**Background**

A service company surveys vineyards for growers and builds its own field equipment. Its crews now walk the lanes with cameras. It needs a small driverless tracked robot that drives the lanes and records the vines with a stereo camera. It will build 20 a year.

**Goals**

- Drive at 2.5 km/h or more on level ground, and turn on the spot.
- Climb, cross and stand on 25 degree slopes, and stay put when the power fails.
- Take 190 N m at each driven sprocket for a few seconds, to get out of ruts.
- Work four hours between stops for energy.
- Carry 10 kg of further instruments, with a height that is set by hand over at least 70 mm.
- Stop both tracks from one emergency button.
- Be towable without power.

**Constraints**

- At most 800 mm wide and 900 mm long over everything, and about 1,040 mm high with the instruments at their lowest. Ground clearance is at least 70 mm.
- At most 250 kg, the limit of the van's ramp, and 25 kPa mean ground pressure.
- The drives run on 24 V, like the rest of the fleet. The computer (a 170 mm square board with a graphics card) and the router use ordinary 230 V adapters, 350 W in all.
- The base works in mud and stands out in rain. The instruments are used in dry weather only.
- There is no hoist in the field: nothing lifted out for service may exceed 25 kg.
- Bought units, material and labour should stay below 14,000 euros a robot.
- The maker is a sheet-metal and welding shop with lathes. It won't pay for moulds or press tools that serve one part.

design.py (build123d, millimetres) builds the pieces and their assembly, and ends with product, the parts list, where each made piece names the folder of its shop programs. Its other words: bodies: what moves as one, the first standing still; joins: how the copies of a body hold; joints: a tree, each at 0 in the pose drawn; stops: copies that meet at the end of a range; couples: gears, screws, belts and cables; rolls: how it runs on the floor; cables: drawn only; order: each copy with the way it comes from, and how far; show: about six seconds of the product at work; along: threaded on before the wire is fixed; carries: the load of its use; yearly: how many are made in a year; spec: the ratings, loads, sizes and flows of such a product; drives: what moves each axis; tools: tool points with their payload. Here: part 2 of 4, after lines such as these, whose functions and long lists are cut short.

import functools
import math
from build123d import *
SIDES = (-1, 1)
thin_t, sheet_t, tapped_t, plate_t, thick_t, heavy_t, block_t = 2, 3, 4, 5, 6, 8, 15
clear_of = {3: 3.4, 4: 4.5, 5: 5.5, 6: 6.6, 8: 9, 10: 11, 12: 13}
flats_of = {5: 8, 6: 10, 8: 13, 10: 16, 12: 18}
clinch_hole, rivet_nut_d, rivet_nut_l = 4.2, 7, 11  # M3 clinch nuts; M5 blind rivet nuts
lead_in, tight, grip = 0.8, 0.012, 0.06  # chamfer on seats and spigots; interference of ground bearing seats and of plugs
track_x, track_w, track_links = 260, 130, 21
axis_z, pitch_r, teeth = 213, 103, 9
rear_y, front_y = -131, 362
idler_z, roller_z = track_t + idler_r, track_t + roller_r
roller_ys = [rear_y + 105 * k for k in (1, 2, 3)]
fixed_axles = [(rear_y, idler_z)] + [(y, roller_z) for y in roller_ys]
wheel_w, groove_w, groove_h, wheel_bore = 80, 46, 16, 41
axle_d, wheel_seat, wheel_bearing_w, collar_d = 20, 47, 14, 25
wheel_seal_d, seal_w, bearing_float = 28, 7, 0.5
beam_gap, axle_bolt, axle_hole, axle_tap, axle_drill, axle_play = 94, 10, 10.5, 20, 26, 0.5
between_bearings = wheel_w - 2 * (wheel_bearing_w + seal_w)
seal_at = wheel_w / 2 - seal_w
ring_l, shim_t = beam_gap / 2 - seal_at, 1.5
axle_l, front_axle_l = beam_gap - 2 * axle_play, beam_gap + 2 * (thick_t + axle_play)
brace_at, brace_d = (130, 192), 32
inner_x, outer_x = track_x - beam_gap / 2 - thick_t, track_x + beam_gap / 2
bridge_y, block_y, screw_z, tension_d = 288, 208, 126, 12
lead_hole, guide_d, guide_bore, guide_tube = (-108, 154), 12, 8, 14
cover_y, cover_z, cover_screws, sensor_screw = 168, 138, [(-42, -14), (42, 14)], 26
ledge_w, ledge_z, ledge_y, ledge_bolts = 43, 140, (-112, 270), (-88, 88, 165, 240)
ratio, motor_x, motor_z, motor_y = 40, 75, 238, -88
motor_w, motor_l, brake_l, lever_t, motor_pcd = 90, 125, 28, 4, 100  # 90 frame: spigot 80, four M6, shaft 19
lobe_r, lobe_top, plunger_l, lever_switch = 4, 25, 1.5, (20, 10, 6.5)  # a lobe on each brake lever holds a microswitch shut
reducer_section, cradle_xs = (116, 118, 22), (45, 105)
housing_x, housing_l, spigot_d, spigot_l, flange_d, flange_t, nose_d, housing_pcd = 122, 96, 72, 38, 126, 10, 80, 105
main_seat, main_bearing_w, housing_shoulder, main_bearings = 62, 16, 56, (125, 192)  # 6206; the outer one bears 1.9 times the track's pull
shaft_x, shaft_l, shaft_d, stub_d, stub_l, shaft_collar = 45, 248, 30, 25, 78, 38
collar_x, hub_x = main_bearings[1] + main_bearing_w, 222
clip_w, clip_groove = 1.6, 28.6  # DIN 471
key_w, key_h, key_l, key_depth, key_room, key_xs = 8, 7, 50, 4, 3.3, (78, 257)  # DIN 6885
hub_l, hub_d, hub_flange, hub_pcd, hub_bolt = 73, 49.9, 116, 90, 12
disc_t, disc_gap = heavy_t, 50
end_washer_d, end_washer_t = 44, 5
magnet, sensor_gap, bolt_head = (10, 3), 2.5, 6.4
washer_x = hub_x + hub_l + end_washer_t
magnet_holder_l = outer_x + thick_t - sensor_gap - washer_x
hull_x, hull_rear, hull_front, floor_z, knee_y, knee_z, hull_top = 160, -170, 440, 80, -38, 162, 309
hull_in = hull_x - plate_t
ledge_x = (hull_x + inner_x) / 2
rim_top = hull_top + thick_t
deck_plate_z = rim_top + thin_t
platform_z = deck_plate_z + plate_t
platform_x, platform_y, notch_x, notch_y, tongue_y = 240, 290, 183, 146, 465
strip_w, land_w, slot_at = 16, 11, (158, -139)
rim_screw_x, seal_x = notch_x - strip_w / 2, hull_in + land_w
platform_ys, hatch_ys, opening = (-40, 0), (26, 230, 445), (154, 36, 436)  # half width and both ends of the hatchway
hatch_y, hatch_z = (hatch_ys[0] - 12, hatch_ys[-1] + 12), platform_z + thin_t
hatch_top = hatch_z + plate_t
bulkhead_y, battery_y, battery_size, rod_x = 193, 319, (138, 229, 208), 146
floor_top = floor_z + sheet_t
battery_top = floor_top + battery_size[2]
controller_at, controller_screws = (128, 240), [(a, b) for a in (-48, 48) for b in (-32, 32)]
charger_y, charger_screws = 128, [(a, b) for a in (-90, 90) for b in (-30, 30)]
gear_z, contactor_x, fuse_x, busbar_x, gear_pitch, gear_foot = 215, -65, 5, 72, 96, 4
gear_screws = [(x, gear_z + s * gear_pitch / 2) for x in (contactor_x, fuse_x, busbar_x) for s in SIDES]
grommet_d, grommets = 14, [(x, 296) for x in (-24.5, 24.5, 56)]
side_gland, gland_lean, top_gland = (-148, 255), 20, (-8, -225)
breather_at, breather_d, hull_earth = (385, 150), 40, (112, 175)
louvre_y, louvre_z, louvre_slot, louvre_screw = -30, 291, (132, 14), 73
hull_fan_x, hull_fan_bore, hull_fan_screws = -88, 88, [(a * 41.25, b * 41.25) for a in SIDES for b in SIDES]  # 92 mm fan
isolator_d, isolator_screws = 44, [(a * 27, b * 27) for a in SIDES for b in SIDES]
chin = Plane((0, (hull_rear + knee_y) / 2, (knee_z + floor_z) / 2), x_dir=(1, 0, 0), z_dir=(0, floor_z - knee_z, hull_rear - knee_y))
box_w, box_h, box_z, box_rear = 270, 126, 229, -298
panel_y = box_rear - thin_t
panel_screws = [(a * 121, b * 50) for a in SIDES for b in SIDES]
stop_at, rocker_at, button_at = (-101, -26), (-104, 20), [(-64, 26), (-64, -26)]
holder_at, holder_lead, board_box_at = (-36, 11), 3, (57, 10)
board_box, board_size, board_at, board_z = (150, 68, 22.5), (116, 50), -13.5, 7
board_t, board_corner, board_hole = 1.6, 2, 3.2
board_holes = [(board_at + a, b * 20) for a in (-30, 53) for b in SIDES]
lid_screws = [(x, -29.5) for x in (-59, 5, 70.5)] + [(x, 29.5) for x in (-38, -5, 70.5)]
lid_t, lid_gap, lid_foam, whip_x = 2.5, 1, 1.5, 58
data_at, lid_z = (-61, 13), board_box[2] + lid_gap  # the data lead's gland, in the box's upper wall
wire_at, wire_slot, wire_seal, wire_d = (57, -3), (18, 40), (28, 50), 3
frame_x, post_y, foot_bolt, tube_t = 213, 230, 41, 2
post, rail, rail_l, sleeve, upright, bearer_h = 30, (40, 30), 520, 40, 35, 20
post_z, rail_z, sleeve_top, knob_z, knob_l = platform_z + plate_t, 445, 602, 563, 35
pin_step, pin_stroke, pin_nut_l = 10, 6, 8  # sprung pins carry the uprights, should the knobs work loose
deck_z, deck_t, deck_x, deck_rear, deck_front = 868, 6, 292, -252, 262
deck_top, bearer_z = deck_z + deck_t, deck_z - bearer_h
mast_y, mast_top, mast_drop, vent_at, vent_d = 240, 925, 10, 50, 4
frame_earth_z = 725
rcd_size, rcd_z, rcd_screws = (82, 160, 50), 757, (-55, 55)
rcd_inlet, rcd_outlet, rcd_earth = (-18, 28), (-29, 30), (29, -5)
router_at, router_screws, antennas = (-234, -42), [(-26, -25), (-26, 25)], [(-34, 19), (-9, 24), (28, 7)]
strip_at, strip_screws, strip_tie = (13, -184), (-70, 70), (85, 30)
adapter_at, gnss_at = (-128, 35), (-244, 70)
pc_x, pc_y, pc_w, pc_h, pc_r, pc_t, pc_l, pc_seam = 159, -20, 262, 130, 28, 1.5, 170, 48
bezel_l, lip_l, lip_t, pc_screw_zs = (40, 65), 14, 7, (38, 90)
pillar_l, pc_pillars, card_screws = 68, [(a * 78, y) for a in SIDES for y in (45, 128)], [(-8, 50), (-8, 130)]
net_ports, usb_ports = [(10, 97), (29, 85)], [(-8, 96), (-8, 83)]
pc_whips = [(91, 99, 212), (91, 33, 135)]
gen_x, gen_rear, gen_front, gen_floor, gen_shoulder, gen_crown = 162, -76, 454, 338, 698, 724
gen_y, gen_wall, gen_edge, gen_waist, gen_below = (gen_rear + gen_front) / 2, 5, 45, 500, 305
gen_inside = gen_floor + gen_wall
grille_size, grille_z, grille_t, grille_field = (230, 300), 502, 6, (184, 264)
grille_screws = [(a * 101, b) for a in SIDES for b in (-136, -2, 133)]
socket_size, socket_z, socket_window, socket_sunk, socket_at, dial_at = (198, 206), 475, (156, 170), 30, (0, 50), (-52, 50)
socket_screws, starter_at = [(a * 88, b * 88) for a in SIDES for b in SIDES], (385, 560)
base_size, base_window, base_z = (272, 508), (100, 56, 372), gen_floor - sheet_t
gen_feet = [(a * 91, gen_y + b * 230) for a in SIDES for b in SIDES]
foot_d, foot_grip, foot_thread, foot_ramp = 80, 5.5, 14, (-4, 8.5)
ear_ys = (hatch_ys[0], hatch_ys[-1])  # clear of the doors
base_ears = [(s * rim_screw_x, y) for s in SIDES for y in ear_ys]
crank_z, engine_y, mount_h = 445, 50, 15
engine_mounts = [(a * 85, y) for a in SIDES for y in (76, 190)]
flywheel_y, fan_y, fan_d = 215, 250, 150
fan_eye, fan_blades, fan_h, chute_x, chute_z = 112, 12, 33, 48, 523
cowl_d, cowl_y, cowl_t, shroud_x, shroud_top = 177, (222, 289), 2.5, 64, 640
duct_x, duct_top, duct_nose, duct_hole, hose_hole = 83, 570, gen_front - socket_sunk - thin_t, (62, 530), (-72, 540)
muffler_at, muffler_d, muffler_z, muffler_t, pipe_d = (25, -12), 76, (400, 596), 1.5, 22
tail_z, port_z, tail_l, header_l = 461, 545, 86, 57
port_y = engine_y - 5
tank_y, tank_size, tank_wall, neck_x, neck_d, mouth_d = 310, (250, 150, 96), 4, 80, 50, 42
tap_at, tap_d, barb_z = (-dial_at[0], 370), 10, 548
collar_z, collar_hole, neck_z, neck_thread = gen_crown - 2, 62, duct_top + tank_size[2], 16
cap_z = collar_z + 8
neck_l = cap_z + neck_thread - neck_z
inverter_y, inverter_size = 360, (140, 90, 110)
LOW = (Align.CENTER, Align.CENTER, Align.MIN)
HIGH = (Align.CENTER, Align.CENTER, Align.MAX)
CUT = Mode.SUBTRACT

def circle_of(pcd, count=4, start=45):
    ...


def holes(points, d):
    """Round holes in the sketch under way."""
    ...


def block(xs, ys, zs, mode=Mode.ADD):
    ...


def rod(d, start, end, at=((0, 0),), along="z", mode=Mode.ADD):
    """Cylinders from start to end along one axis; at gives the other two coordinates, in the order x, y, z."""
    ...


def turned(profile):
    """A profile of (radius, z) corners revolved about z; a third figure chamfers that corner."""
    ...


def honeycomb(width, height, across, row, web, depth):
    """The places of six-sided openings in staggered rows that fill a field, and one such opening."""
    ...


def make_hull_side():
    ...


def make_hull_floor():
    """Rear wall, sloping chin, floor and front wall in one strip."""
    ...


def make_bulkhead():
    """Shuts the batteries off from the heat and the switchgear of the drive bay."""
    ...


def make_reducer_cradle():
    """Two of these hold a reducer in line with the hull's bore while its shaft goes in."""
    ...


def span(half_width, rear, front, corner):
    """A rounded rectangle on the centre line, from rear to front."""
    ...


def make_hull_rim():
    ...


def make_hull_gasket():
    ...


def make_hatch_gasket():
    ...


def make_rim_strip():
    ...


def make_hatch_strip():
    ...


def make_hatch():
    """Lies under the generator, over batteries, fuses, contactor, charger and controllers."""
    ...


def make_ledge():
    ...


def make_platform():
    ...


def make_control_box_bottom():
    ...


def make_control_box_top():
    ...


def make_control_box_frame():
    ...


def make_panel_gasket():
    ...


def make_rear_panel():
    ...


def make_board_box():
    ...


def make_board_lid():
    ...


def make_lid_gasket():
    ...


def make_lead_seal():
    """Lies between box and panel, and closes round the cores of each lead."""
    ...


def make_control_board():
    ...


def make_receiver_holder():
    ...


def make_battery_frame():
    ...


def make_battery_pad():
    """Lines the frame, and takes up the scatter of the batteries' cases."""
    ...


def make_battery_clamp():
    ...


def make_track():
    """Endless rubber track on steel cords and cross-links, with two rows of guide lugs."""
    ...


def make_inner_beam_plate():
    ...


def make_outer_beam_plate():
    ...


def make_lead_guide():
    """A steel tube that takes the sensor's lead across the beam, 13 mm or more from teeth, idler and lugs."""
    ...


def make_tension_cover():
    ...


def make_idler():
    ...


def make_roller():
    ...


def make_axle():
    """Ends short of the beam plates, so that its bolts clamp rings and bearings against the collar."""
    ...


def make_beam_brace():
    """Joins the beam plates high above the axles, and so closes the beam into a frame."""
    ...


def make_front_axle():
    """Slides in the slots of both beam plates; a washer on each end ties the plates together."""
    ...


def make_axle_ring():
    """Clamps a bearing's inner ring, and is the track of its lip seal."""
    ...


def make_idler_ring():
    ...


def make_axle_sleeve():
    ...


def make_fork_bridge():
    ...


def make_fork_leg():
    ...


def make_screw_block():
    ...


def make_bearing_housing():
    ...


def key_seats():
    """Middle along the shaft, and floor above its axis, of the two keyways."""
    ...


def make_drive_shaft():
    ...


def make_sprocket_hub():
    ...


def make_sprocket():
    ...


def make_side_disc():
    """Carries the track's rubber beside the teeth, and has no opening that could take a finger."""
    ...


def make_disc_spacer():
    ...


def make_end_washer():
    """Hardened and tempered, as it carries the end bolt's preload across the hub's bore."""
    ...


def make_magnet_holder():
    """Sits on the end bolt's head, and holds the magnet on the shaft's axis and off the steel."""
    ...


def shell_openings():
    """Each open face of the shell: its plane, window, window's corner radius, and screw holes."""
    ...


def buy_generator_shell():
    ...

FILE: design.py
def buy_grille():
    w, h = grille_field
    tail = (muffler_at[0], tail_z - grille_z)
    spots, cell = honeycomb(w - 4, h - 4, 18, 11.5, 3.6, grille_t)
    with BuildPart() as p:
        with BuildSketch():
            RectangleRounded(*grille_size, 18)
        extrude(amount=grille_t)
        fillet(p.edges().group_by(Axis.Z)[-1], 3)
        block((-94, 94), (-grille_size[1] / 2 - 8, -grille_size[1] / 2 + 3), (0, 3))
        with BuildSketch(Plane.XY.offset(grille_t)):
            RectangleRounded(w + 2, h + 2, 10)
        extrude(amount=-2, taper=30, mode=CUT)
        with Locations(*[c for c in spots if math.dist(c, tail) > 34]):
            add(cell, mode=CUT)
        rod(48, 0, grille_t, [tail], mode=CUT)
        rod(10, grille_t - 2, grille_t + 1, [(tail[0] + 8, -h / 2 - 4)])
        with Locations(*[(x, y, grille_t) for x, y in grille_screws]):
            CounterBoreHole(clear_of[4] / 2, 5, 2)
    return p.part


def buy_socket_panel():
    """A tray, so that plug and dial lie within the shell's outline."""
    w, h = socket_window
    with BuildPart() as p:
        with BuildSketch():
            RectangleRounded(*socket_size, 16)
            holes(socket_screws, clear_of[4])
        extrude(amount=thin_t)
        with BuildSketch():
            RectangleRounded(w - 1, h - 1, 14)
        extrude(amount=-socket_sunk - thin_t)
        with BuildSketch(Plane.XY.offset(thin_t)):
            RectangleRounded(w - 5, h - 5, 12)
        extrude(amount=-socket_sunk - thin_t, mode=CUT)
        with BuildSketch(Plane.XY.offset(-socket_sunk)):
            with Locations(socket_at):
                Circle(22)
            with Locations(dial_at):
                Circle(4)
            with Locations((0, -30)):
                with GridLocations(0, 10, 1, 9):
                    SlotOverall(140, 6)  # air inlet
        extrude(amount=-thin_t, mode=CUT)
    return p.part


def make_generator_base():
    """Screwed under the generator in place of its own feet; four screws in the ears hold it down."""
    with BuildPart() as p:
        with BuildSketch():
            with Locations((0, gen_y)):
                RectangleRounded(*base_size, 34)
            for y in ear_ys:
                add(span(notch_x, y - 20, y + 20, 8))
            add(span(*base_window, 20), mode=CUT)
            holes(gen_feet + base_ears, clear_of[6])
        extrude(amount=sheet_t)
    return p.part


def generator_foot(high):
    """Its screw lies sunk in the sole, foot_grip under the top."""
    with BuildPart() as p:
        Cylinder(foot_d / 2, high, align=LOW)
        fillet(p.edges().group_by(Axis.Z)[-1], 5)
        rod(62, high - 4, high, mode=CUT)
        rod(24, 0, high)
        rod(14, 0, high - foot_grip, mode=CUT)
        with Locations(Pos(0, 0, high - foot_grip) * Rot(180, 0, 0)):
            CounterSinkHole(clear_of[6] / 2, 1.12 * 6, counter_sink_angle=90)
    return p.part


def make_generator_foot():
    start, rise = foot_ramp
    with BuildPart() as p:
        add(generator_foot(base_z - platform_z))
        with BuildSketch(Plane.YZ):
            Polygon((start, 0), (foot_d / 2, 0), (foot_d / 2, rise), align=None)  # rides up onto the hatch as the generator slides out
        extrude(amount=foot_d / 2, both=True, mode=CUT)
    return p.part


def make_front_foot():
    return generator_foot(base_z - hatch_top)


def make_ear_spacer():
    with BuildPart() as p:
        with BuildSketch():
            Circle(strip_w / 2)
            Circle(clear_of[6] / 2, mode=CUT)
        extrude(amount=base_z - hatch_top)
    return p.part


def tank_body(wall=0):
    w, l, h = (v - 2 * wall for v in tank_size)
    with BuildPart() as p:
        with Locations((0, 0, wall)):
            Box(w, l, h, align=LOW)
        fillet(p.edges().filter_by(Axis.Z), 16 - wall)
        fillet(p.faces().filter_by(Plane.XY).edges(), 7 - wall)
    return p.part


def buy_fuel_tank():
    with BuildPart() as p:
        add(tank_body())
        add(tank_body(tank_wall), mode=CUT)
        rod(mouth_d, tank_size[2] - tank_wall, tank_size[2], [(neck_x, 0)], mode=CUT)
        rod(tap_d, 0, tank_wall, [(tap_at[0], tap_at[1] - tank_y)], mode=CUT)
    return p.part


def buy_spill_collar():
    """Rubber that grips the neck and fills the shell's hole; what it catches runs off by a spout, outside the shell."""
    with BuildPart() as p:
        add(turned([(neck_d / 2, -14), (collar_hole / 2, -14), (collar_hole / 2, 0), (42, 0), (42, 7), (39, 7), (37, 2), (neck_d / 2, 4)]))
        block((36, 42), (-6, 6), (2, 7), CUT)
    return p.part


def buy_starter_grip():
    with BuildPart() as p:
        rod(12, -gen_wall, 12)
        with BuildSketch(Plane.XY.offset(12)):
            SlotOverall(72, 16)
        extrude(amount=12)
        fillet(p.edges().group_by(Axis.Z)[-1], 4)
    return p.part


def buy_cooling_fan():
    """A radial impeller on the flywheel's face."""
    with BuildPart() as p:
        Cylinder(fan_d / 2, 5, align=LOW)
        with PolarLocations(fan_d / 2 - 0.5, fan_blades):
            Box((fan_d - fan_eye) / 2 + 4, 3, fan_h, align=(Align.MAX, Align.CENTER, Align.MIN))
        rod(20, 0, 5, mode=CUT)
    return p.part


def buy_fan_cowl():
    """Leads outside air from the front panel past the inverter to the fan, whose only outlet is the chute into the shroud."""
    back, wall, axis = cowl_y[0] + cowl_t, cowl_y[1] - cowl_t, [(0, crank_z)]
    with BuildPart() as p:
        block((-duct_x, duct_x), (wall, duct_nose), (gen_inside, duct_top))
        rod(cowl_d, *cowl_y, axis, "y")
        block((-chute_x, chute_x), cowl_y, (crank_z, duct_top))
        rod(cowl_d - 2 * cowl_t, back, wall, axis, "y", CUT)
        rod(fan_d + 3, cowl_y[0], back, axis, "y", CUT)
        rod(fan_eye, wall, cowl_y[1], axis, "y", CUT)
        block((cowl_t - chute_x, chute_x - cowl_t), (back, wall), (crank_z, duct_top - cowl_t), CUT)
        block((cowl_t - chute_x, chute_x - cowl_t), (cowl_y[0], back), (chute_z + thin_t, duct_top - cowl_t), CUT)
        block((cowl_t - duct_x, duct_x - cowl_t), (cowl_y[1], duct_nose), (gen_inside, duct_top - cowl_t), CUT)
        rod(11, wall, cowl_y[1], [duct_hole, hose_hole], "y", CUT)
        rod(20, duct_top - cowl_t, duct_top, [tap_at], mode=CUT)
    return p.part


def shroud_body(wall):
    """A hood over cylinder and head, and a box round the muffler; the room inside is open to chute, crankcase and grille."""
    w, rear, floor = grille_field[0] / 2 + thin_t - wall, gen_rear + gen_wall, crank_z + 70
    with BuildPart() as p:
        with BuildSketch(Plane.YZ):
            Polygon((engine_y, floor - wall), (180 - wall, floor - wall), (180 - wall, chute_z + wall), (cowl_y[0] - wall, chute_z + wall), (cowl_y[0] - wall, duct_top),
                    (190 - wall, shroud_top - wall), (engine_y, shroud_top - wall), align=None)
        extrude(amount=shroud_x - wall, both=True)
        block((-w, w), (rear, engine_y + 16 - wall), (grille_z - grille_field[1] / 2 - thin_t + wall, shroud_top - wall))
    return p.part


def buy_engine_shroud():
    """Takes all of the fan's air over the fins, the head and the muffler, and keeps their heat from tank and shell."""
    with BuildPart() as p:
        add(shroud_body(0))
        add(shroud_body(thin_t), mode=CUT)
        block((cowl_t - chute_x, chute_x - cowl_t), (cowl_y[0] - thin_t, cowl_y[0]), (chute_z + thin_t, duct_top - cowl_t), CUT)
        add(Pos(0, engine_y, crank_z) * buy_engine(), mode=CUT)
    return p.part


def buy_muffler_can():
    """Three chambers, with the ports of its baffles on opposite sides."""
    length, bore = muffler_z[1] - muffler_z[0], muffler_d - 2 * muffler_t
    with BuildPart() as p:
        Cylinder(muffler_d / 2, length, align=LOW)
        rod(bore, muffler_t, length - muffler_t, mode=CUT)
        for s, z in zip(SIDES, (84, 120)):
            rod(bore, z, z + muffler_t)
            rod(pipe_d, z, z + muffler_t, [(s * 22, 0)], mode=CUT)
        rod(pipe_d, -muffler_d, 0, [(0, tail_z - muffler_z[0])], "y", CUT)
        rod(pipe_d, 0, muffler_d, [(0, port_z - muffler_z[0])], "y", CUT)
    return p.part


def buy_tail_pipe():
    return ring(pipe_d, pipe_d - 4, tail_l)


def buy_header_pipe():
    with BuildPart() as p:
        with BuildSketch():
            SlotOverall(72, 36)
        extrude(amount=heavy_t)
        rod(pipe_d, 0, header_l)
        Hole(pipe_d / 2 - 2)
    return p.part


# ---------------------------------------------------------------- standard parts

def hexagon(flats, z0, z1, mode=Mode.ADD):
    with BuildSketch(Plane.XY.offset(z0)) as s:
        RegularPolygon(flats / 2, 6, major_radius=False)
    extrude(s.sketch, amount=z1 - z0, mode=mode)


def screw(kind, d, length):
    with BuildPart() as p:
        if kind == "ISO4017":
            hexagon(flats_of[d], 0, {8: 5.3, 10: bolt_head, 12: 7.5}[d])
        elif kind == "ISO4762":
            Cylinder({3: 5.5, 6: 10, 8: 13}[d] / 2, d, align=LOW)
            hexagon({3: 2.5, 6: 5, 8: 6}[d], d / 2, d, CUT)
        elif kind == "ISO10642":
            Cone(d / 2, 1.12 * d, 0.62 * d, align=HIGH)
        else:
            head, high = (1.9 * d, 0.55 * d) if kind == "ISO7380" else (1.9 * d, 0.83 * d)
            head = min(head, 10.5)
            add(turned([(0, 0), (head / 2, 0), (head / 2, 0.3 * high), (0.4 * head, 0.7 * high), (0.22 * head, high), (0, high)]))
            hexagon(0.6 * d, high / 3, high, CUT)
        tip = 0.8 * d if kind == "TAPPING" else 0
        Cylinder(d / 2, length - tip, align=HIGH)
        if tip:
            with Locations((0, 0, tip - length)):
                Cone(0.1 * d, d / 2, tip, align=HIGH)
        if kind == "ISO10642":
            hexagon(0.6 * d, -d / 2, 0, CUT)
    return p.part


def nut(d, high, flats=None, ring=0):
    with BuildPart() as p:
        hexagon(flats or flats_of[d], 0, high)
        if ring:
            rod(0.9 * flats_of[d], high, high + ring)
        Hole(d / 2)
    return p.part


def ring(outside, bore, high, low=0):
    with BuildPart() as p:
        rod(outside, low, high)
        Hole(bore / 2)
    return p.part


def pin(d, low, high):
    with BuildPart() as p:
        rod(d, low, high)
    return p.part


def clinch_nut(d, body, high):
    with BuildPart() as p:
        rod(body, 0, high)
        rod(clinch_hole, -0.9, 0)
        Hole(d / 2)
    return p.part


def bearing_rings(bore, outside, width):
    race = bore + 0.32 * (outside - bore)
    return ring(race, bore, width), ring(outside, race + 0.6, width)


def buy_gland(d, flats, high, cord):
    with BuildPart() as p:
        rod(d, -8, 5.5)
        hexagon(flats, 0, 3.5)
        rod(flats + 2, 5.5, high - 5)
        with Locations((0, 0, high - 5)):
            Cone(flats / 2 + 1, d / 2 - 0.4, 5, align=LOW)
        Hole(cord / 2)
    return p.part


def buy_elbow_gland():
    with BuildPart() as p:
        rod(16, -8, 0)
        rod(20, 0, 21)
        rod(19, -38, 0, [(0, 11)], "x")
        rod(9, -8, 15, mode=CUT)
        rod(8.6, -38, 0, [(0, 11)], "x", CUT)
    return p.part


def buy_breather():
    with BuildPart() as p:
        rod(breather_d, -10, 0)
        rod(48, 0, 18)
        rod(32, -10, 15, mode=CUT)
        block((-24, 0), (-15, 15), (2, 15), CUT)
    return p.part


def buy_grommet():
    r = grommet_d / 2
    return turned([(4.5, -2), (r - 0.5, -2), (r + 0.8, 0), (r, 0), (r, sheet_t), (r + 2.5, sheet_t), (r + 2.5, sheet_t + 2), (4.5, sheet_t + 2)])


def buy_lip_seal(outside, bore):
    """Its open back faces the bearing, and touches only the outer ring."""
    r, lip = outside / 2, bore / 2
    return turned([(r - 2, 0), (r, 0), (r, seal_w), (lip, seal_w), (lip, 2), (lip + 2.5, 2), (lip + 2.5, seal_w - 2), (r - 2, seal_w - 2)])


def buy_earth_lug():
    with BuildPart() as p:
        add(ring(10, 5.3, 1))
        block((4, 14), (-2.5, 2.5), (0, 1))
    return p.part


def buy_circlip():
    with BuildPart() as p:
        add(ring(37, clip_groove, 1.5))
        block((0, 20), (-2, 2), (0, 1.5), CUT)
    return p.part


def buy_key():
    with BuildPart() as p:
        with BuildSketch(Plane.YZ):
            SlotOverall(key_l, key_w, rotation=90)
        extrude(amount=key_h)
    return p.part


# ---------------------------------------------------------------- bought units

def cased(size, corner, edge=0, taps=(), thread=4, depth=10):
    """A rounded case that stands on z = 0, with tapped holes in its underside."""
    with BuildPart() as p:
        with BuildSketch():
            RectangleRounded(size[0], size[1], corner)
        extrude(amount=size[2])
        if edge:
            fillet(p.edges().group_by(Axis.Z)[-1], edge)
        if taps:
            rod(thread, 0, depth, taps, mode=CUT)
    return p.part


def buy_reducer_case():
    wall, up = hull_in - motor_x, motor_z - axis_z
    with BuildPart() as p:
        with BuildSketch(Plane.YZ):
            RectangleRounded(*reducer_section)
        extrude(amount=40, both=True)
        rod(84, 40, wall - 12, along="x")
        rod(flange_d, wall - 12, wall, along="x")
        rod(66, motor_y, -50, [(0, up)], "y")
        with BuildSketch(Plane.XZ.offset(-motor_y)):
            with Locations((0, up)):
                RectangleRounded(motor_w, motor_w, 8)
        extrude(amount=-10)
        rod(85, -13, 13, along="x", mode=CUT)
        rod(40.1, -40, 41, along="x", mode=CUT)
        rod(60, 41, wall, along="x", mode=CUT)
        rod(spigot_d + 0.1, housing_x - motor_x - 1, wall, along="x", mode=CUT)
        rod(8, wall - 12, wall, circle_of(housing_pcd), "x", CUT)
        rod(30.1, motor_y, -20, [(0, up)], "y", CUT)
        rod(42.1, motor_y + 11.9, motor_y + 24.1, [(0, up)], "y", CUT)
        rod(80.06, motor_y, motor_y + 4, [(0, up)], "y", CUT)
        rod(6, motor_y, motor_y + 10, [(a, up + b) for a, b in circle_of(motor_pcd)], "y", CUT)
    return p.part


def buy_left_reducer_case():
    with BuildPart() as p:
        add(mirror(buy_reducer_case(), Plane.YZ, mode=Mode.PRIVATE))
    return p.part


def buy_reducer_output():
    with BuildPart() as p:
        Cylinder(20, 80)
        Cylinder(42, 25.8)
        Hole(stub_d / 2)
        block((0, stub_d / 2 + key_room), (-key_w / 2, key_w / 2), (-40, 40), CUT)
    return p.part


def buy_reducer_input():
    with BuildPart() as p:
        rod(30, 4, 46)
        rod(42, 12, 24)
        rod(19.02, 4, 41, mode=CUT)
        block((0, 12.3), (-3, 3), (4, 41), CUT)
    return p.part


def buy_motor_stator():
    with BuildPart() as p:
        with BuildSketch():
            RectangleRounded(motor_w, motor_w, 8)
        extrude(amount=-motor_l)
        with BuildSketch(Plane.XY.offset(-10)):
            with GridLocations(motor_w, motor_w, 2, 2):
                RectangleRounded(32, 32, 6)  # a key reaches the screws along the corners
            with PolarLocations(motor_w / 2, 4):
                with GridLocations(0, 10, 1, 5):
                    Rectangle(10, 5)  # fins
        extrude(amount=-motor_l, mode=CUT)
        rod(80, 0, 3)
        block((-18, 18), (-motor_w / 2 - 3, -38), (-46, -14))
        rod(51, -motor_l + 14, -14, mode=CUT)
        rod(19.06, -14, 3, mode=CUT)
        rod(10.06, -motor_l, 0, mode=CUT)
        rod(clear_of[6], -10, 0, circle_of(motor_pcd), mode=CUT)
    return p.part


def buy_motor_rotor():
    with BuildPart() as p:
        rod(19, -15, 40)
        rod(50, -motor_l + 14.1, -14.1)
        rod(10, -motor_l - brake_l - lever_t - 10, -15)
        block((0, 12), (-3, 3), (7, 38))
    return p.part


def buy_brake_lever():
    """Lifts the brake's armature on a cam, and stays in either place."""
    with BuildPart() as p:
        with BuildSketch():
            Circle(22)
            with Locations((0, -22)):
                SlotOverall(56, 12, rotation=90)
            with Locations((0, lobe_top - lobe_r)):
                Circle(lobe_r)
            Circle(5.2, mode=CUT)
        extrude(amount=lever_t)
        rod(10, lever_t, lever_t + 14, [(0, -44)])
    return p.part


def buy_lever_switch():
    """Comes on the brake, with its plunger pressed in; it opens as the lever starts to lift the brake."""
    (w, h, t), face = lever_switch, lobe_top + plunger_l
    with BuildPart() as p:
        block((-w / 2, w / 2), (face, face + h), (0, t))
        block((-1.5, 1.5), (lobe_top, face), (1, lever_t))
    return p.part


def buy_hull_fan():
    with BuildPart() as p:
        add(cased((92, 92, 25), 5, 0, hull_fan_screws, depth=14))
        rod(hull_fan_bore, 0, 25, mode=CUT)
        rod(36, 0, 23)
        with PolarLocations(0, 2, angular_range=180):
            Box(hull_fan_bore + 2, 4, 3, align=LOW)
        with PolarLocations(29, 7):
            with Locations((0, 0, 14)):
                Box(26, 20, 1.5, rotation=(40, 0, 0))
    return p.part


def buy_fan_hood():
    with BuildPart() as p:
        add(cased((100, 100, 12), 6, 2))
        rod(hull_fan_bore, 0, 9, mode=CUT)
        with Locations(*[(0, y, 12) for y in range(-35, 36, 7)]):
            Box(68, 3.5, 9, rotation=(30, 0, 0), mode=CUT)
        rod(clear_of[4], 0, 12, hull_fan_screws, mode=CUT)
    return p.part


def buy_louvre():
    w, h = louvre_slot
    with BuildPart() as p:
        add(cased((160, 24, 10), 3, 2, [(s * louvre_screw, 0) for s in SIDES], depth=8.5))
        block((-w / 2, w / 2), (-h / 2, h / 2), (0, 7), CUT)
        with Locations(*[(0, y, 10) for y in (-6.5, -1.5, 3.5)]):
            Box(w, 3, 10, rotation=(30, 0, 0), mode=CUT)
    return p.part


def buy_isolator():
    with BuildPart() as p:
        add(cased((68, 68, 40), 6, 3, isolator_screws, depth=12))
        rod(isolator_d, -8, 0)
        block((-5, 5), (-20, 20), (-24, -8))
        rod(10, 40, 52, [(s * 14, 0) for s in SIDES])
    return p.part


def buy_height_pin_body():
    """Screwed home on its weld nut; the pin's collar and spring run inside."""
    seat = pin_nut_l + 1
    top = seat + 4 + pin_stroke
    with BuildPart() as p:
        rod(10, 0.5, pin_nut_l)
        hexagon(14, pin_nut_l, top + 2)
        rod(5.1, 0, seat, mode=CUT)
        rod(8, seat, top, mode=CUT)
        rod(4.2, top, top + 2, mode=CUT)
    return p.part


def buy_height_pin():
    seat = pin_nut_l + 1
    knob = seat + 4 + pin_stroke + 2.5
    return turned([(0, -pin_stroke), (2.5, -pin_stroke, lead_in), (2.5, seat), (3.9, seat), (3.9, seat + 4), (2, seat + 4), (2, knob), (9, knob), (9, knob + 12, 1), (0, knob + 12)])


def buy_clamp_knob():
    with BuildPart() as p:
        with BuildSketch(Plane.XY.offset(6)):
            Circle(19)
            holes(circle_of(40, 18), 4)
        extrude(amount=10)
        with Locations((0, 0, 16)):
            Cone(17, 11, 3, align=LOW)
        rod(18, 0, 6)
        rod(8, -knob_l, 0)
    return p.part


def buy_battery():
    with BuildPart() as p:
        add(cased(battery_size, 6))
        rod(16, battery_size[2], battery_size[2] + 8, [(45, s * 95) for s in SIDES])
        for y in (-55, 55):  # carrying straps
            block((-45, 45), (y - 10, y + 10), (battery_size[2], battery_size[2] + 20))
            block((-43, 43), (y - 10, y + 10), (battery_size[2], battery_size[2] + 18), CUT)
    return p.part


def buy_controller():
    with BuildPart() as p:
        add(cased((120, 90, 26), 6, 2, controller_screws, 5))
        rod(9, 26, 33, [(x, 28) for x in range(-48, 49, 24)])
        block((-24, 24), (-38, -24), (26, 33))
    return p.part


def buy_switchgear(size, outputs=(0,)):
    with BuildPart() as p:
        add(cased(size, 4, 2))
        add(cased((24, gear_pitch + 12, gear_foot), 4))
        rod(clear_of[4], 0, gear_foot, [(0, s * gear_pitch / 2) for s in SIDES], mode=CUT)
        rod(8, size[2], size[2] + 10, [(0, 22)] + [(x, -22) for x in outputs])
    return p.part


def buy_stop_button():
    with BuildPart() as p:
        rod(22, -12, 0)
        rod(30, 0, 13)
        rod(22, 13, 19)
        rod(40, 19, 32)
        fillet(p.edges().group_by(Axis.Z)[-1], 7)
    return p.part


def buy_stop_contacts():
    with BuildPart() as p:
        rod(29, 0, 12)
        block((-15, 15), (-14, 14), (12, 38))
        rod(22, 0, 10, mode=CUT)
    return p.part


def buy_rocker():
    with BuildPart() as p:
        block((-12.5, 12.5), (-15.5, 15.5), (0, 2))
        block((-11, 11), (-14, 14), (-22, 0))
        with BuildSketch(Plane.YZ):
            Polygon((-11, 2), (11, 2), (11, 7), (0, 4), (-11, 3), align=None)
        extrude(amount=8.5, both=True)
        with BuildSketch(Plane.YZ):
            Polygon((-14.6, -thin_t), (-14, -8), (14, -8), (14.6, -thin_t), align=None)
        extrude(amount=4, both=True)
    return p.part


def buy_toggle():
    with BuildPart() as p:
        rod(12, -20, 0)
        hexagon(14, 0, 3)
        rod(9, 3, 7)
        with Locations(Pos(0, 0, 6) * Rot(-14, 0, 0)):
            Cone(1.8, 2.8, 16, align=LOW)
    return p.part


def buy_plug(nose, body):
    """A moulded plug: its nose points to -z, its boot to +z."""
    with BuildPart() as p:
        Box(nose[0] + grip, nose[1], nose[2], align=HIGH)
        add(cased(body, 2, 1.5))
        with Locations((0, 0, body[2])):
            Cone(min(body[:2]) / 2 - 1, 3, 12, align=LOW)
    return p.part


def buy_mains_plug():
    with BuildPart() as p:
        rod(37 + grip, -16, 16)
        fillet(p.edges().group_by(Axis.Z)[-1], 8)
        rod(12, -34, 0, [(0, 8)], "x")
    return p.part


def buy_antenna(length, root, tip, stand, stub=7):
    """A rod on an SMA swivel that stands out along z and points along y."""
    with BuildPart() as p:
        rod(6, -stub, 0)
        rod(root - 2, 0, stand)
        with Locations(Pos(0, -root / 2, stand) * Rot(-90, 0, 0)):
            Cone(root / 2, tip / 2, length, align=LOW)
        fillet(p.faces().sort_by(Axis.Y)[-1].edges(), tip / 3)
    return p.part


def buy_stick(d, length, foot, stub):
    with BuildPart() as p:
        rod(d, 0, length)
        fillet(p.edges().group_by(Axis.Z)[-1], d / 3)
        rod(foot, 0, 12)
        rod(6, -stub, 0)
    return p.part


def buy_router():
    with BuildPart() as p:
        add(cased((106, 76, 32), 6, 2, router_screws, depth=12))
        rod(6, -38, -30, [(x, 14) for x, _ in antennas], "y", CUT)
        block((-40, 40), (-26, 26), (31.4, 32), CUT)
    return p.part


def buy_socket_strip():
    with BuildPart() as p:
        add(cased((196, 52, 38), 5, 3, [(a, 0) for a in strip_screws], depth=12))
        rod(37, 22, 38, [(x, 0) for x in (-21, 24, 69)], mode=CUT)
        block((-84, -64), (-8, 8), (38, 41))
    return p.part


def buy_ball_head():
    with BuildPart() as p:
        rod(6, -6, 0)
        rod(28, 0, 20)
        with Locations((0, 0, 20)):
            Sphere(10)
        rod(9, 20, 32)
        rod(30, 31, 36)
        rod(6, 36, 42)
        rod(6, -42, 0, [(0, 11)], "x")
        block((-52, -40), (-2, 2), (2, 20))
    return p.part


def buy_stereo_camera():
    with BuildPart() as p:
        with BuildSketch(Plane.XZ):
            with Locations((0, 15)):
                SlotOverall(175, 30)
        extrude(amount=16.5, both=True)
        fillet(p.edges().group_by(Axis.Y)[0], 5)
        rod(18, 14.5, 16.5, [(s * 60, 15) for s in SIDES], "y", CUT)
        rod(6, 0, 8, mode=CUT)
        rod(5, -17.5, -16, [(x, 15) for x in (-72, -14, 14, 72)], "y")
    return p.part


def buy_attitude_sensor():
    with BuildPart() as p:
        add(cased((80, 24, 4), 3))
        add(cased((28, 24, 14), 3, 2))
        for s in SIDES:
            with Locations((s * 28, 0, 0)):
                add(cased((24, 22, 12), 3, 2))
    return p.part


rcd_corners = [(a * 32, b * 71) for a in SIDES for b in SIDES]


def buy_rcd_base():
    w, h, d = rcd_size
    with BuildPart() as p:
        add(cased(rcd_size, 7))
        with BuildSketch(Plane.XY.offset(3)):
            RectangleRounded(w - 5, h - 5, 5)
            holes(rcd_corners, 15)
        extrude(amount=d, mode=CUT)
        rod(2.3, d - 12, d, rcd_corners, mode=CUT)
        rod(clear_of[5], 0, 3, [(0, a) for a in rcd_screws], mode=CUT)
        rod(15, h / 2 - 2, h / 2 + 9, [rcd_inlet], "y")  # a spare entry, still closed
        rod(22, -h / 2, 8 - h / 2, [rcd_inlet], "y")
        rod(16, -h / 2, 8 - h / 2, [rcd_inlet], "y", CUT)
        for d, at in ((16, rcd_outlet), (12, rcd_earth)):
            rod(d + 4, 3, 8, [at])
            rod(d, 0, 8, [at], mode=CUT)
    return p.part


def buy_rcd_lid():
    w, h, _ = rcd_size
    with BuildPart() as p:
        add(cased((w, h, 16), 7, 4))
        with BuildSketch():
            RectangleRounded(w - 5, h - 5, 5)
            holes(rcd_corners, 15)
        extrude(amount=13, mode=CUT)
        with Locations((0, 0, 16)):
            add(cased((70, 82, 4), 5))
        for s in SIDES:
            block((s * 16 - 2, s * 16 + 2), (38, 56), (16, 24))
        block((-18.5, 18.5), (-23, 23), (0, 20), CUT)
        rod(3.2, 0, 16, rcd_corners, mode=CUT)
        rod(7, 8, 16, rcd_corners, mode=CUT)
    return p.part


def buy_rcd_flap():
    with BuildPart() as p:
        add(cased((62, 74, 12), 4, 3))
        block((-29, 29), (-35, 35), (0, 10), CUT)
        block((-9, 9), (-44, -36), (0, 3))
    return p.part


def buy_breaker():
    with BuildPart() as p:
        block((-18, 18), (-42, 42), (0, 45))
        block((-18, 18), (-22.5, 22.5), (45, 66))
        block((-15, -1), (-12, 2), (66, 74))
        rod(8, 66, 69, [(-8, 14)])
    return p.part


def buy_mainboard():
    rear = -bezel_l[0] + 8
    with BuildPart() as p:
        block((-85, 85), (rear, rear + 170), (0, 1.6))
        block((-17, 39), (rear, rear + 26), (1.6, 33.5))
        block((-17, 39), (rear - 4, rear), (7.5, 33.5))
        block((-42, 42), (28, 112), (1.6, 14))
        with Locations(*[(x, 70, 14) for x in range(-40, 41, 8)]):
            Box(2, 84, 30, align=LOW)
        for x in (-66, -56):
            block((x, x + 4), (2, 135), (1.6, 32))
        rod(clear_of[4], 0, 1.6, pc_pillars, mode=CUT)
        for ports, high in ((net_ports, 8), (usb_ports, 4.5)):
            for x, z in ports:
                z -= pc_t + pillar_l
                block((x - 6, x + 6), (rear - 4, rear + 6), (z - high / 2, z + high / 2), CUT)
    return p.part


def buy_graphics_card():
    with BuildPart() as p:
        block((-62, 46), (-30, 150), (9, 52))
        rod(12, 0, 9, card_screws)
        rod(4, 0, 11, card_screws, mode=CUT)
        rod(76, 48, 52, [(-8, 16), (-8, 104)], mode=CUT)
    return p.part


def buy_engine():
    feet, port = gen_inside + mount_h - crank_z, (muffler_at[0], port_z - crank_z)
    with BuildPart() as p:
        with BuildSketch(Plane.XZ):
            with Locations((0, -5)):
                RectangleRounded(140, 150, 32)
        extrude(amount=-140)
        block((-98, 98), (8, 155), (feet, feet + 10))
        rod(78, 60, 150, [(0, 70)])
        with Locations(*[(0, 70, z) for z in range(76, 150, 12)]):
            add(cased((116, 112, 4), 18))
        with Locations((0, 70, 150)):
            add(cased((92, 92, 34), 16, 8))
        rod(14, 184, 206, [(18, 90)])
        block((port[0] - 36, port[0] + 36), (-5, 12), (port[1] - 18, port[1] + 18))
        rod(34, 0, 50, [port], "y")
        with Locations((-80, 82, 62)):
            add(cased((52, 66, 84), 10, 6))
        rod(7, 110, 130, [(-80, 95)], "y")  # the carburettor's hose barb
        rod(100, 140, 186, along="y")
        rod(25.06, 20, 186, along="y", mode=CUT)
        rod(100.4, 44.9, 95.1, along="y", mode=CUT)
        rod(18, -5, 40, [port], "y", CUT)
    return p.part


def buy_crankshaft():
    face = fan_y - engine_y
    with BuildPart() as p:
        rod(150, flywheel_y - engine_y, face)
        rod(101, flywheel_y - engine_y, face - 12, mode=CUT)
        rod(25, 21, face)
        rod(100, 45, 95)
        rod(20, face, face + 8)
    return p.part


def buy_inverter():
    with BuildPart() as p:
        add(cased(inverter_size, 5))
        with Locations(*[(s * 64, 0, z) for s in SIDES for z in range(24, 100, 12)]):
            Box(12, inverter_size[1], 7, align=LOW, mode=CUT)
    return p.part


def buy_filler_neck():
    with BuildPart() as p:
        rod(neck_d + 10, 0, 4)
        rod(neck_d, 4, neck_l)
        Hole(mouth_d / 2)
    return p.part


def buy_fuel_cap():
    with BuildPart() as p:
        with BuildSketch():
            Circle(32)
            holes(circle_of(70, 10), 10)
        extrude(amount=22)
        rod(neck_d, 0, neck_thread, mode=CUT)
    return p.part


def buy_fuel_tap():
    """Its dial stands in the front panel, and also works choke and ignition."""
    (x, y), dial, face = tap_at, [(tap_at[0], socket_z + dial_at[1])], gen_front - socket_sunk
    with BuildPart() as p:
        rod(tap_d, duct_top, duct_top + tank_wall, [tap_at])
        rod(20, dial[0][1] - 10, duct_top, [tap_at])
        rod(7, x - 24, x, [(y, barb_z)], "x")
        rod(8, y, face, dial, "y")
        rod(34, face, face + 6, dial, "y")
        block((x - 4, x + 4), (face + 6, face + 20), (dial[0][1] - 16, dial[0][1] + 16))
        rod(4, barb_z - 2, duct_top + tank_wall, [tap_at], mode=CUT)
        rod(4, x - 24, x, [(y, barb_z)], "x", CUT)
    return p.part


def buy_mains_socket():
    with BuildPart() as p:
        rod(44, -24, 0)
        rod(54, 0, 4)
        rod(37, -12, 4, mode=CUT)
    return p.part


def buy_angle_sensor():
    with BuildPart() as p:
        with BuildSketch():
            SlotOverall(66, 16)
            holes([(s * sensor_screw, 0) for s in SIDES], clear_of[4])
        extrude(amount=3)
        rod(40, 0, 11)
        block((6, 16), (-5, 5), (4, 11), CUT)
    return p.part


# ---------------------------------------------------------------- places

def out(s, x, y=0, z=axis_z):
    """On side s, with the piece's z pointing outward and its x up."""
    return Plane((s * x, y, z), x_dir=(0, 0, 1), z_dir=(s, 0, 0)).location


def inward(s, x, y=0, z=axis_z):
    return Plane((s * x, y, z), x_dir=(0, 0, 1), z_dir=(-s, 0, 0)).location


def upright_plate(s, x, t=plate_t, y=0, z=0):
    """A plate drawn in side view whose inner face lies at x on side s."""
    return Plane((x if s > 0 else -x - t, y, z), x_dir=(0, 1, 0), z_dir=(1, 0, 0)).location


def rearward(x, y, z):
    return Pos(x, y, z) * Rot(90, 0, 0)


def forward(x, y, z):
    return Pos(x, y, z) * Rot(-90, 0, 0)


def down(x, y, z):
    return Pos(x, y, z) * Rot(180, 0, 0)


def on_panel(at, high=0, shift=(0, 0)):
    return rearward(at[0] + shift[0], panel_y - high, box_z + at[1] + shift[1])


def behind_panel(at, shift=(0, 0)):
    return forward(at[0] + shift[0], box_rear, box_z + at[1] + shift[1])


def in_computer(x, y, z):
    return Pos(pc_x + x, pc_y + y, deck_top + z)


def on_corner(s, reach):
    """At the knob's height, reach from the middle of the upright toward its outer front corner."""
    return Plane((s * frame_x, 0, knob_z), x_dir=(0, 0, 1), z_dir=(s, 1, 0)).offset(reach)


def copies(piece, places):
    return [place * piece for place in places]


wheel_axles = fixed_axles + [(front_y, idler_z)]


def wheel_sides(reach, axles=wheel_axles):
    """Left and right of each wheel, reach from its middle."""
    return [out(k, k * s * track_x + reach, y, z) for s in SIDES for y, z in axles for k in SIDES]


front_axles = wheel_axles[-1:]
frame_bolts = [(a * frame_x, b * post_y + c * foot_bolt) for a in SIDES for b in SIDES for c in SIDES]
shell_face = {name: face[0].location for name, face in shell_openings().items()}
rcd_place = rearward(-frame_x, -upright / 2, rcd_z)
pc_face, camera_z = -bezel_l[0] + 4, mast_top + thick_t + 36
antenna_seats = [on_panel(board_box_at, 13, (whip_x, board_box[1] / 2 - lid_t)) * Rot(90, 0, 0), *[in_computer(x, pc_face + 3, z) * Rot(-90, 0, 0) for x, z, _ in pc_whips], down(*gnss_at, deck_z)]
instrument_screws = [(router_at[0] + a, router_at[1] + b) for a, b in router_screws] + [(strip_at[0] + a, strip_at[1]) for a in strip_screws]
computer_screws = [(pc_x + x, pc_y + y) for x, y in pc_pillars + card_screws]
pad_z = floor_top + heavy_t / 2
pad_places = [inward(s, battery_size[0] + thin_t, battery_y - 15, pad_z) * Rot(0, 0, 90) for s in SIDES] + [forward(0, battery_y - battery_size[1] / 2 - thin_t, pad_z)]
frame_earth = inward(-1, frame_x - upright / 2, 0, frame_earth_z) * Rot(0, 0, 180)
earth_seat = rearward(hull_earth[0], bulkhead_y, hull_earth[1]) * Rot(0, 0, -90)

louvres = [(Plane((s * hull_x, louvre_y, louvre_z), (0, s, 0), (s, 0, 0)).location, plate_t) for s in SIDES] + [(Plane((0, hull_front, louvre_z), (-1, 0, 0), (0, 1, 0)).location, sheet_t)]
on_chin, motor_tail = chin.location, motor_y - motor_l - brake_l
socket_place = shell_face["front"] * Pos(*socket_at, -socket_sunk)

if __name__ == "__main__":
    wheel_inner, wheel_outer = bearing_rings(axle_d, wheel_seat, wheel_bearing_w)
    main_inner, main_outer = bearing_rings(shaft_d, main_seat, main_bearing_w)
    m4x8, m4x10, m4x12, m4x16 = (screw("ISO7380", 4, length) for length in (8, 10, 12, 16))
    m5x12, tapping = screw("ISO7380", 5, 12), screw("TAPPING", 2.9, 9.5)
    m6_nut, m6_washer, m10_washer = nut(6, 5.2, ring=1.8), ring(12, 6.4, 1.6), ring(20, 10.5, 2)
    net_plug = buy_plug((12, 8, 10), (15, 12, 26))
    assembly = Compound(children=[
        make_hull_floor(),  # Hull floor-1
        *copies(make_hull_side(), [upright_plate(s, hull_in) for s in SIDES]),  # Hull side
        rearward(0, bulkhead_y + sheet_t, 0) * make_bulkhead(),  # Bulkhead-1
        *copies(make_reducer_cradle(), [upright_plate(s, x, sheet_t) for s in SIDES for x in cradle_xs]),  # Reducer cradle
        Pos(0, 0, hull_top) * make_hull_rim(),  # Hull rim-1
        *copies(make_ledge(), [Pos(-hull_x, 0, ledge_z + heavy_t) * Rot(0, 180, 0), Pos(hull_x, 0, ledge_z), Pos(-inner_x, 0, ledge_z - heavy_t), Pos(inner_x, 0, ledge_z) * Rot(0, 180, 0)]),  # Ledge
        Pos(0, hull_rear, box_z) * make_control_box_top(),  # Control box top-1
        Pos(0, hull_rear, box_z) * Rot(0, 180, 0) * make_control_box_bottom(),  # Control box bottom-1
        rearward(0, box_rear + thin_t + tapped_t, box_z) * make_control_box_frame(),  # Control box frame-1
        Pos(0, 0, rim_top) * make_hull_gasket(),  # Hull gasket-1
        *copies(make_rim_strip(), [Pos(s * rim_screw_x, 0, rim_top) for s in SIDES]),  # Rim strip
        Pos(0, 0, deck_plate_z) * make_platform(),  # Platform-1
        *copies(screw("ISO7380", 6, 14), [Pos(s * rim_screw_x, y, platform_z) for s in SIDES for y in platform_ys]),  # Platform screw
        Pos(0, 0, platform_z) * make_hatch_gasket(),  # Hatch gasket-1
        *copies(make_hatch_strip(), [Pos(s * rim_screw_x, 0, platform_z) for s in SIDES]),  # Hatch strip
        Pos(0, 0, hatch_z) * make_hatch(),  # Hatch-1
        *copies(screw("ISO7380", 6, 20), [Pos(s * rim_screw_x, hatch_ys[1], hatch_top) for s in SIDES]),  # Hatch screw
        *copies(buy_breather(), [out(s, hull_x, *breather_at) for s in SIDES]),  # Breather
        *copies(nut(breather_d, 5, 46), [inward(s, hull_in, *breather_at) for s in SIDES]),  # Breather nut
        *copies(buy_louvre(), [place for place, _ in louvres]),  # Louvre
        *copies(m4x10, [place * down(k * louvre_screw, 0, -wall) for place, wall in louvres for k in SIDES]),  # Louvre screw
        on_chin * down(hull_fan_x, 0, -sheet_t) * buy_hull_fan(),  # Hull fan-1
        on_chin * Pos(hull_fan_x, 0) * Rot(0, 0, 180) * buy_fan_hood(),  # Fan hood-1
        *copies(screw("ISO7380", 4, 25), [on_chin * Pos(hull_fan_x + a, b, 12) for a, b in hull_fan_screws]),  # Fan screw
        on_chin * down(0, 0, -sheet_t) * buy_isolator(),  # Battery isolator-1
        *copies(m4x12, [on_chin * Pos(*at) for at in isolator_screws]),  # Isolator screw
        *copies(buy_grommet(), [rearward(x, bulkhead_y + sheet_t, z) for x, z in grommets]),  # Grommet
        *copies(buy_elbow_gland(), [out(s, hull_x, *side_gland) * Rot(0, 0, s * gland_lean) for s in SIDES] + [Pos(*top_gland, box_z + box_h / 2)]),  # Elbow gland
        *copies(nut(16, 3, 20), [inward(s, hull_in, *side_gland) for s in SIDES] + [down(*top_gland, box_z + box_h / 2 - thin_t)]),  # Gland nut

        Pos(-motor_x, 0, axis_z) * buy_left_reducer_case(),  # Left reducer-1
        Pos(motor_x, 0, axis_z) * buy_reducer_case(),  # Right reducer-1
        *copies(buy_reducer_output(), [out(s, motor_x) for s in SIDES]),  # Reducer output
        *copies(buy_reducer_input(), [forward(s * motor_x, motor_y, motor_z) for s in SIDES]),  # Reducer input
        *copies(buy_motor_stator(), [forward(s * motor_x, motor_y, motor_z) for s in SIDES]),  # Motor stator
        *copies(buy_motor_rotor(), [forward(s * motor_x, motor_y, motor_z) for s in SIDES]),  # Motor rotor
        *copies(ring(76, 10.4, brake_l), [rearward(s * motor_x, motor_y - motor_l, motor_z) for s in SIDES]),  # Motor brake
        *copies(buy_brake_lever(), [rearward(s * motor_x, motor_tail, motor_z) for s in SIDES]),  # Brake lever
        *copies(buy_lever_switch(), [rearward(s * motor_x, motor_tail, motor_z) for s in SIDES]),  # Lever switch
        *copies(ring(40, 10.4, 14), [rearward(s * motor_x, motor_tail - lever_t, motor_z) for s in SIDES]),  # Motor encoder
        *copies(screw("ISO4762", 6, 20), [rearward(s * motor_x + a, motor_y - 10, motor_z + b) for s in SIDES for a, b in circle_of(motor_pcd)]),  # Motor screw
        *copies(make_bearing_housing(), [out(s, housing_x) for s in SIDES]),  # Bearing housing
        *copies(screw("ISO4762", 8, 25), [out(s, hull_x + flange_t, a, axis_z + b) for s in SIDES for a, b in circle_of(housing_pcd)]),  # Housing screw
        *copies(main_outer, [out(s, x) for s in SIDES for x in main_bearings]),  # Main bearing outer ring
        *copies(main_inner, [out(s, x) for s in SIDES for x in main_bearings]),  # Main bearing inner ring
        *copies(make_drive_shaft(), [out(s, shaft_x) for s in SIDES]),  # Drive shaft
        *copies(buy_circlip(), [inward(s, main_bearings[0]) for s in SIDES]),  # Circlip
        *copies(ring(main_seat, shaft_collar, 7), [out(s, collar_x + 2) for s in SIDES]),  # Shaft seal
        *copies(buy_key(), [out(s, shaft_x + x, 0, axis_z + floor) for s in SIDES for x, floor in key_seats()]),  # Key
        *copies(make_sprocket_hub(), [out(s, hub_x) for s in SIDES]),  # Sprocket hub
        *copies(make_sprocket(), [out(s, track_x - block_t / 2) for s in SIDES]),  # Sprocket
        *copies(make_disc_spacer(), [out(s, track_x + block_t / 2) for s in SIDES]),  # Disc spacer
        *copies(make_side_disc(), [place for s in SIDES for place in (inward(s, track_x - disc_gap / 2) * Rot(0, 0, 45), out(s, track_x + disc_gap / 2))]),  # Side disc
        *copies(screw("ISO4017", hub_bolt, 25), [inward(s, track_x - disc_gap / 2 - disc_t, a, axis_z + b) for s in SIDES for a, b in circle_of(hub_pcd, 4, 0)]),  # Disc bolt
        *copies(screw("ISO4017", hub_bolt, 55), [out(s, track_x + disc_gap / 2 + disc_t, a, axis_z + b) for s in SIDES for a, b in circle_of(hub_pcd)]),  # Sprocket bolt
        *copies(make_end_washer(), [out(s, hub_x + hub_l) for s in SIDES] + wheel_sides(front_axle_l / 2, front_axles)),  # End washer
        *copies(screw("ISO4017", axle_bolt, 25), [out(s, washer_x) for s in SIDES]),  # End bolt
        *copies(make_magnet_holder(), [out(s, washer_x) for s in SIDES]),  # Magnet holder
        *copies(pin(magnet[0], 0, magnet[1]), [out(s, washer_x + magnet_holder_l - magnet[1]) for s in SIDES]),  # Sensor magnet

        *copies(make_track(), [Pos(s * track_x, 0, 0) for s in SIDES]),  # Track
        *copies(make_inner_beam_plate(), [upright_plate(s, inner_x, thick_t) for s in SIDES]),  # Inner beam plate
        *copies(make_outer_beam_plate(), [upright_plate(s, outer_x, thick_t) for s in SIDES]),  # Outer beam plate
        *copies(make_lead_guide(), [out(s, track_x, *lead_hole) for s in SIDES]),  # Lead guide
        *copies(make_beam_brace(), [out(s, track_x, *brace_at) for s in SIDES]),  # Beam brace
        *copies(screw("ISO4017", axle_bolt, 20), wheel_sides(beam_gap / 2 + thick_t, [brace_at])),  # Brace bolt
        *copies(screw("ISO4017", 10, 35), [down(s * ledge_x, y, ledge_z - heavy_t - 2) for s in SIDES for y in ledge_bolts]),  # Beam bolt
        *copies(m10_washer, [down(s * ledge_x, y, ledge_z - heavy_t) for s in SIDES for y in ledge_bolts]),  # Beam bolt washer
        *copies(m10_washer, [Pos(s * ledge_x, y, ledge_z + heavy_t) for s in SIDES for y in ledge_bolts]),  # Beam washer
        *copies(nut(10, 8.4, ring=3), [Pos(s * ledge_x, y, ledge_z + heavy_t + 2) for s in SIDES for y in ledge_bolts]),  # Beam nut
        *copies(make_idler(), [out(s, track_x, y, idler_z) for s in SIDES for y in (rear_y, front_y)]),  # Idler
        *copies(make_roller(), [out(s, track_x, y, roller_z) for s in SIDES for y in roller_ys]),  # Roller
        *copies(wheel_outer, wheel_sides(between_bearings / 2)),  # Wheel bearing outer ring
        *copies(wheel_inner, wheel_sides(between_bearings / 2)),  # Wheel bearing inner ring
        *copies(buy_lip_seal(wheel_seat, wheel_seal_d), wheel_sides(seal_at)),  # Wheel seal
        *copies(make_axle(), [out(s, track_x, y, z) for s in SIDES for y, z in fixed_axles]),  # Axle
        *copies(make_axle_ring(), wheel_sides(seal_at, fixed_axles)),  # Axle ring
        *copies(screw("ISO4017", axle_bolt, 20), [inward(s, inner_x, y, z) for s in SIDES for y, z in fixed_axles]),  # Inner axle bolt
        *copies(screw("ISO4017", axle_bolt, 20), [out(s, outer_x + thick_t, y, z) for s in SIDES for y, z in fixed_axles]),  # Outer axle bolt
        *copies(make_front_axle(), [out(s, track_x, front_y, idler_z) for s in SIDES]),  # Front axle
        *copies(screw("ISO4017", axle_bolt, 20), wheel_sides(front_axle_l / 2 + end_washer_t, front_axles)),  # Front axle bolt
        *copies(make_idler_ring(), wheel_sides(seal_at, front_axles)),  # Idler ring
        *copies(make_axle_sleeve(), [out(s, track_x - between_bearings / 2, front_y, idler_z) for s in SIDES]),  # Axle sleeve
        *copies(ring(28, axle_d + 0.1, shim_t), wheel_sides(wheel_w / 2, front_axles)),  # Axle shim
        *copies(make_fork_bridge(), [rearward(s * track_x, bridge_y + block_t, idler_z) for s in SIDES]),  # Fork bridge
        *copies(make_fork_leg(), [upright_plate(k, k * s * track_x + wheel_w / 2 + shim_t, plate_t, front_y, idler_z) for s in SIDES for k in SIDES]),  # Fork leg
        *copies(make_screw_block(), [rearward(s * track_x, block_y + block_t, screw_z) for s in SIDES]),  # Screw block
        *copies(screw("ISO4017", tension_d, 110), [rearward(s * track_x, block_y - 0.1, screw_z) for s in SIDES]),  # Tension screw
        *copies(nut(tension_d, 6), [forward(s * track_x, block_y + block_t + 0.1 + 6 * k, screw_z) for s in SIDES for k in (0, 1)]),  # Thrust nut
        *copies(make_tension_cover(), [upright_plate(s, outer_x + thick_t, thin_t, cover_y, cover_z) for s in SIDES]),  # Tension cover
        *copies(m4x8, [out(s, outer_x + thick_t + thin_t, cover_y + a, cover_z + b) for s in SIDES for a, b in cover_screws]),  # Cover screw
        *copies(buy_angle_sensor(), [out(s, outer_x + thick_t) for s in SIDES]),  # Angle sensor
        *copies(m4x8, [out(s, outer_x + thick_t + 3, 0, axis_z + k * sensor_screw) for s in SIDES for k in SIDES]),  # Sensor screw
        out(-1, outer_x + thick_t + 11, 0, axis_z + 11) * buy_plug((10, 10, 7), (22, 14, 6)),  # Sensor plug-1
        out(1, outer_x + thick_t + 4, 0, axis_z + 11) * cased((10 + grip, 10, 7), 1),  # Flush sensor plug-1

        *copies(buy_battery(), [Pos(s * battery_size[0] / 2, battery_y, floor_top) * Rot(0, 0, 90 + 90 * s) for s in SIDES]),  # Battery
        Pos(0, battery_y, floor_top) * make_battery_frame(),  # Battery frame-1
        *copies(make_battery_pad(), pad_places),  # Battery pad
        Pos(0, battery_y, battery_top) * make_battery_clamp(),  # Battery clamp-1
        *copies(pin(6, -220, 0), [Pos(s * rod_x, battery_y, battery_top + 13) for s in SIDES]),  # Battery rod
        *copies(m6_nut, [Pos(s * rod_x, battery_y, battery_top + plate_t) for s in SIDES]),  # Battery nut
        *copies(buy_controller(), [Plane((s * hull_in, *controller_at), x_dir=(0, -s, 0), z_dir=(-s, 0, 0)).location for s in SIDES]),  # Motor controller
        *copies(m5x12, [out(s, hull_x, controller_at[0] + a, controller_at[1] + b) for s in SIDES for a, b in controller_screws]),  # Controller screw
        Pos(0, charger_y, floor_top) * cased((200, 90, 55), 6, 3, charger_screws),  # Charger-1
        *copies(m4x12, [down(a, charger_y + b, floor_z) for a, b in charger_screws]),  # Charger screw
        rearward(contactor_x, bulkhead_y, gear_z) * buy_switchgear((50, 70, 44)),  # Contactor-1
        rearward(fuse_x, bulkhead_y, gear_z) * buy_switchgear((70, 80, 24), (-22, 0, 22)),  # Main fuse-1
        rearward(busbar_x, bulkhead_y, gear_z) * buy_switchgear((46, 74, 30)),  # Minus busbar-1
        *copies(m4x8, [rearward(x, bulkhead_y - gear_foot, z) for x, z in gear_screws]),  # Switchgear screw
        *copies(buy_earth_lug(), [earth_seat, frame_earth]),  # Earth lug
        *copies(m5x12, [earth_seat * down(0, 0, -sheet_t), frame_earth * Pos(0, 0, 1)]),  # Earth screw
        earth_seat * Pos(0, 0, 1) * nut(5, 4.7, ring=1.5),  # Earth nut-1

        rearward(0, box_rear + thin_t, box_z) * make_panel_gasket(),  # Panel gasket-1
        *copies(ring(8, 4.3, thin_t), [behind_panel(at) for at in panel_screws]),  # Panel stop
        rearward(0, box_rear, box_z) * make_rear_panel(),  # Rear panel-1
        *copies(m4x8, [on_panel(at) for at in panel_screws]),  # Panel screw
        on_panel(stop_at) * buy_stop_button(),  # Stop button-1
        behind_panel(stop_at) * buy_stop_contacts(),  # Stop contacts-1
        on_panel(rocker_at) * buy_rocker(),  # Rocker switch-1
        *copies(buy_toggle(), [on_panel(at) for at in button_at]),  # Toggle switch
        *copies(nut(12, 3, 14), [behind_panel(at) for at in button_at]),  # Toggle nut
        on_panel(holder_at) * make_receiver_holder(),  # Receiver holder-1
        *copies(tapping, [behind_panel(holder_at, (a * 9, -9)) for a in SIDES]),  # Holder screw
        on_panel(holder_at, 6, (0, 8)) * cased((18, 22, 10), 1),  # Gamepad receiver-1
        *copies(clinch_nut(3, 6.3, 1.5), [behind_panel(board_box_at, at) for at in board_holes]),  # Panel nut
        on_panel(board_box_at, 0, wire_at) * make_lead_seal(),  # Lead seal-1
        on_panel(board_box_at) * make_board_box(),  # Board box-1
        on_panel(board_box_at, board_z, (board_at, 0)) * make_control_board(),  # Control board-1
        on_panel(board_box_at, data_at[1], (data_at[0], board_box[1] / 2)) * Rot(-90, 0, 0) * buy_gland(12, 15, 22, 5),  # Data gland-1
        *copies(screw("ISO4762", 3, 16), [on_panel(board_box_at, board_z + board_t, at) for at in board_holes]),  # Board screw
        on_panel(board_box_at, board_box[2]) * make_lid_gasket(),  # Lid gasket-1
        on_panel(board_box_at, lid_z) * make_board_lid(),  # Board lid-1
        *copies(tapping, [on_panel(board_box_at, lid_z + lid_t, at) for at in lid_screws]),  # Lid screw
        on_panel(board_box_at, 13, (whip_x, board_box[1] / 2)) * Rot(-90, 0, 0) * buy_stick(7, 95, 9, 9),  # Radio antenna-1
        *copies(m6_washer, antenna_seats),  # Antenna washer
        *copies(nut(6, 3.2), [seat * Pos(0, 0, 1.6) for seat in antenna_seats]),  # Antenna nut
        on_panel(board_box_at, data_at[1], (data_at[0], board_box[1] / 2 - lid_t)) * Rot(90, 0, 0) * nut(12, 3, 15),  # Data gland nut-1

        Pos(0, 0, base_z) * make_generator_base(),  # Generator base-1
        *copies(make_generator_foot(), [Pos(x, y, platform_z) for x, y in gen_feet[::2]]),  # Generator foot
        *copies(make_front_foot(), [Pos(x, y, hatch_top) for x, y in gen_feet[1::2]]),  # Front foot
        *copies(screw("ISO10642", 6, 20), [down(x, y, base_z - foot_grip) for x, y in gen_feet]),  # Foot screw
        *copies(make_ear_spacer(), [Pos(x, y, hatch_top) for x, y in base_ears]),  # Ear spacer
        *copies(screw("ISO4762", 6, 30), [Pos(x, y, gen_floor) for x, y in base_ears]),  # Ear screw
        buy_generator_shell(),  # Generator shell-1
        *copies(pin(25, 0, mount_h), [Pos(x, y, gen_inside) for x, y in engine_mounts]),  # Engine mount
        Pos(0, engine_y, crank_z) * buy_engine(),  # Engine-1
        forward(0, engine_y, crank_z) * buy_crankshaft(),  # Crankshaft-1
        forward(0, fan_y, crank_z) * buy_cooling_fan(),  # Cooling fan-1
        buy_fan_cowl(),  # Fan cowl-1
        buy_engine_shroud(),  # Engine shroud-1
        Pos(0, inverter_y, gen_inside) * buy_inverter(),  # Inverter-1
        Pos(0, tank_y, duct_top) * buy_fuel_tank(),  # Fuel tank-1
        buy_fuel_tap(),  # Fuel tap-1
        Pos(neck_x, tank_y, neck_z) * buy_filler_neck(),  # Filler neck-1
        Pos(neck_x, tank_y, collar_z) * buy_spill_collar(),  # Spill collar-1
        Pos(neck_x, tank_y, cap_z) * buy_fuel_cap(),  # Fuel cap-1
        out(1, gen_x, *starter_at) * buy_starter_grip(),  # Starter grip-1
        Pos(*muffler_at, muffler_z[0]) * buy_muffler_can(),  # Muffler can-1
        rearward(muffler_at[0], port_y, port_z) * buy_header_pipe(),  # Header pipe-1
        rearward(muffler_at[0], 0, tail_z) * buy_tail_pipe(),  # Tail pipe-1
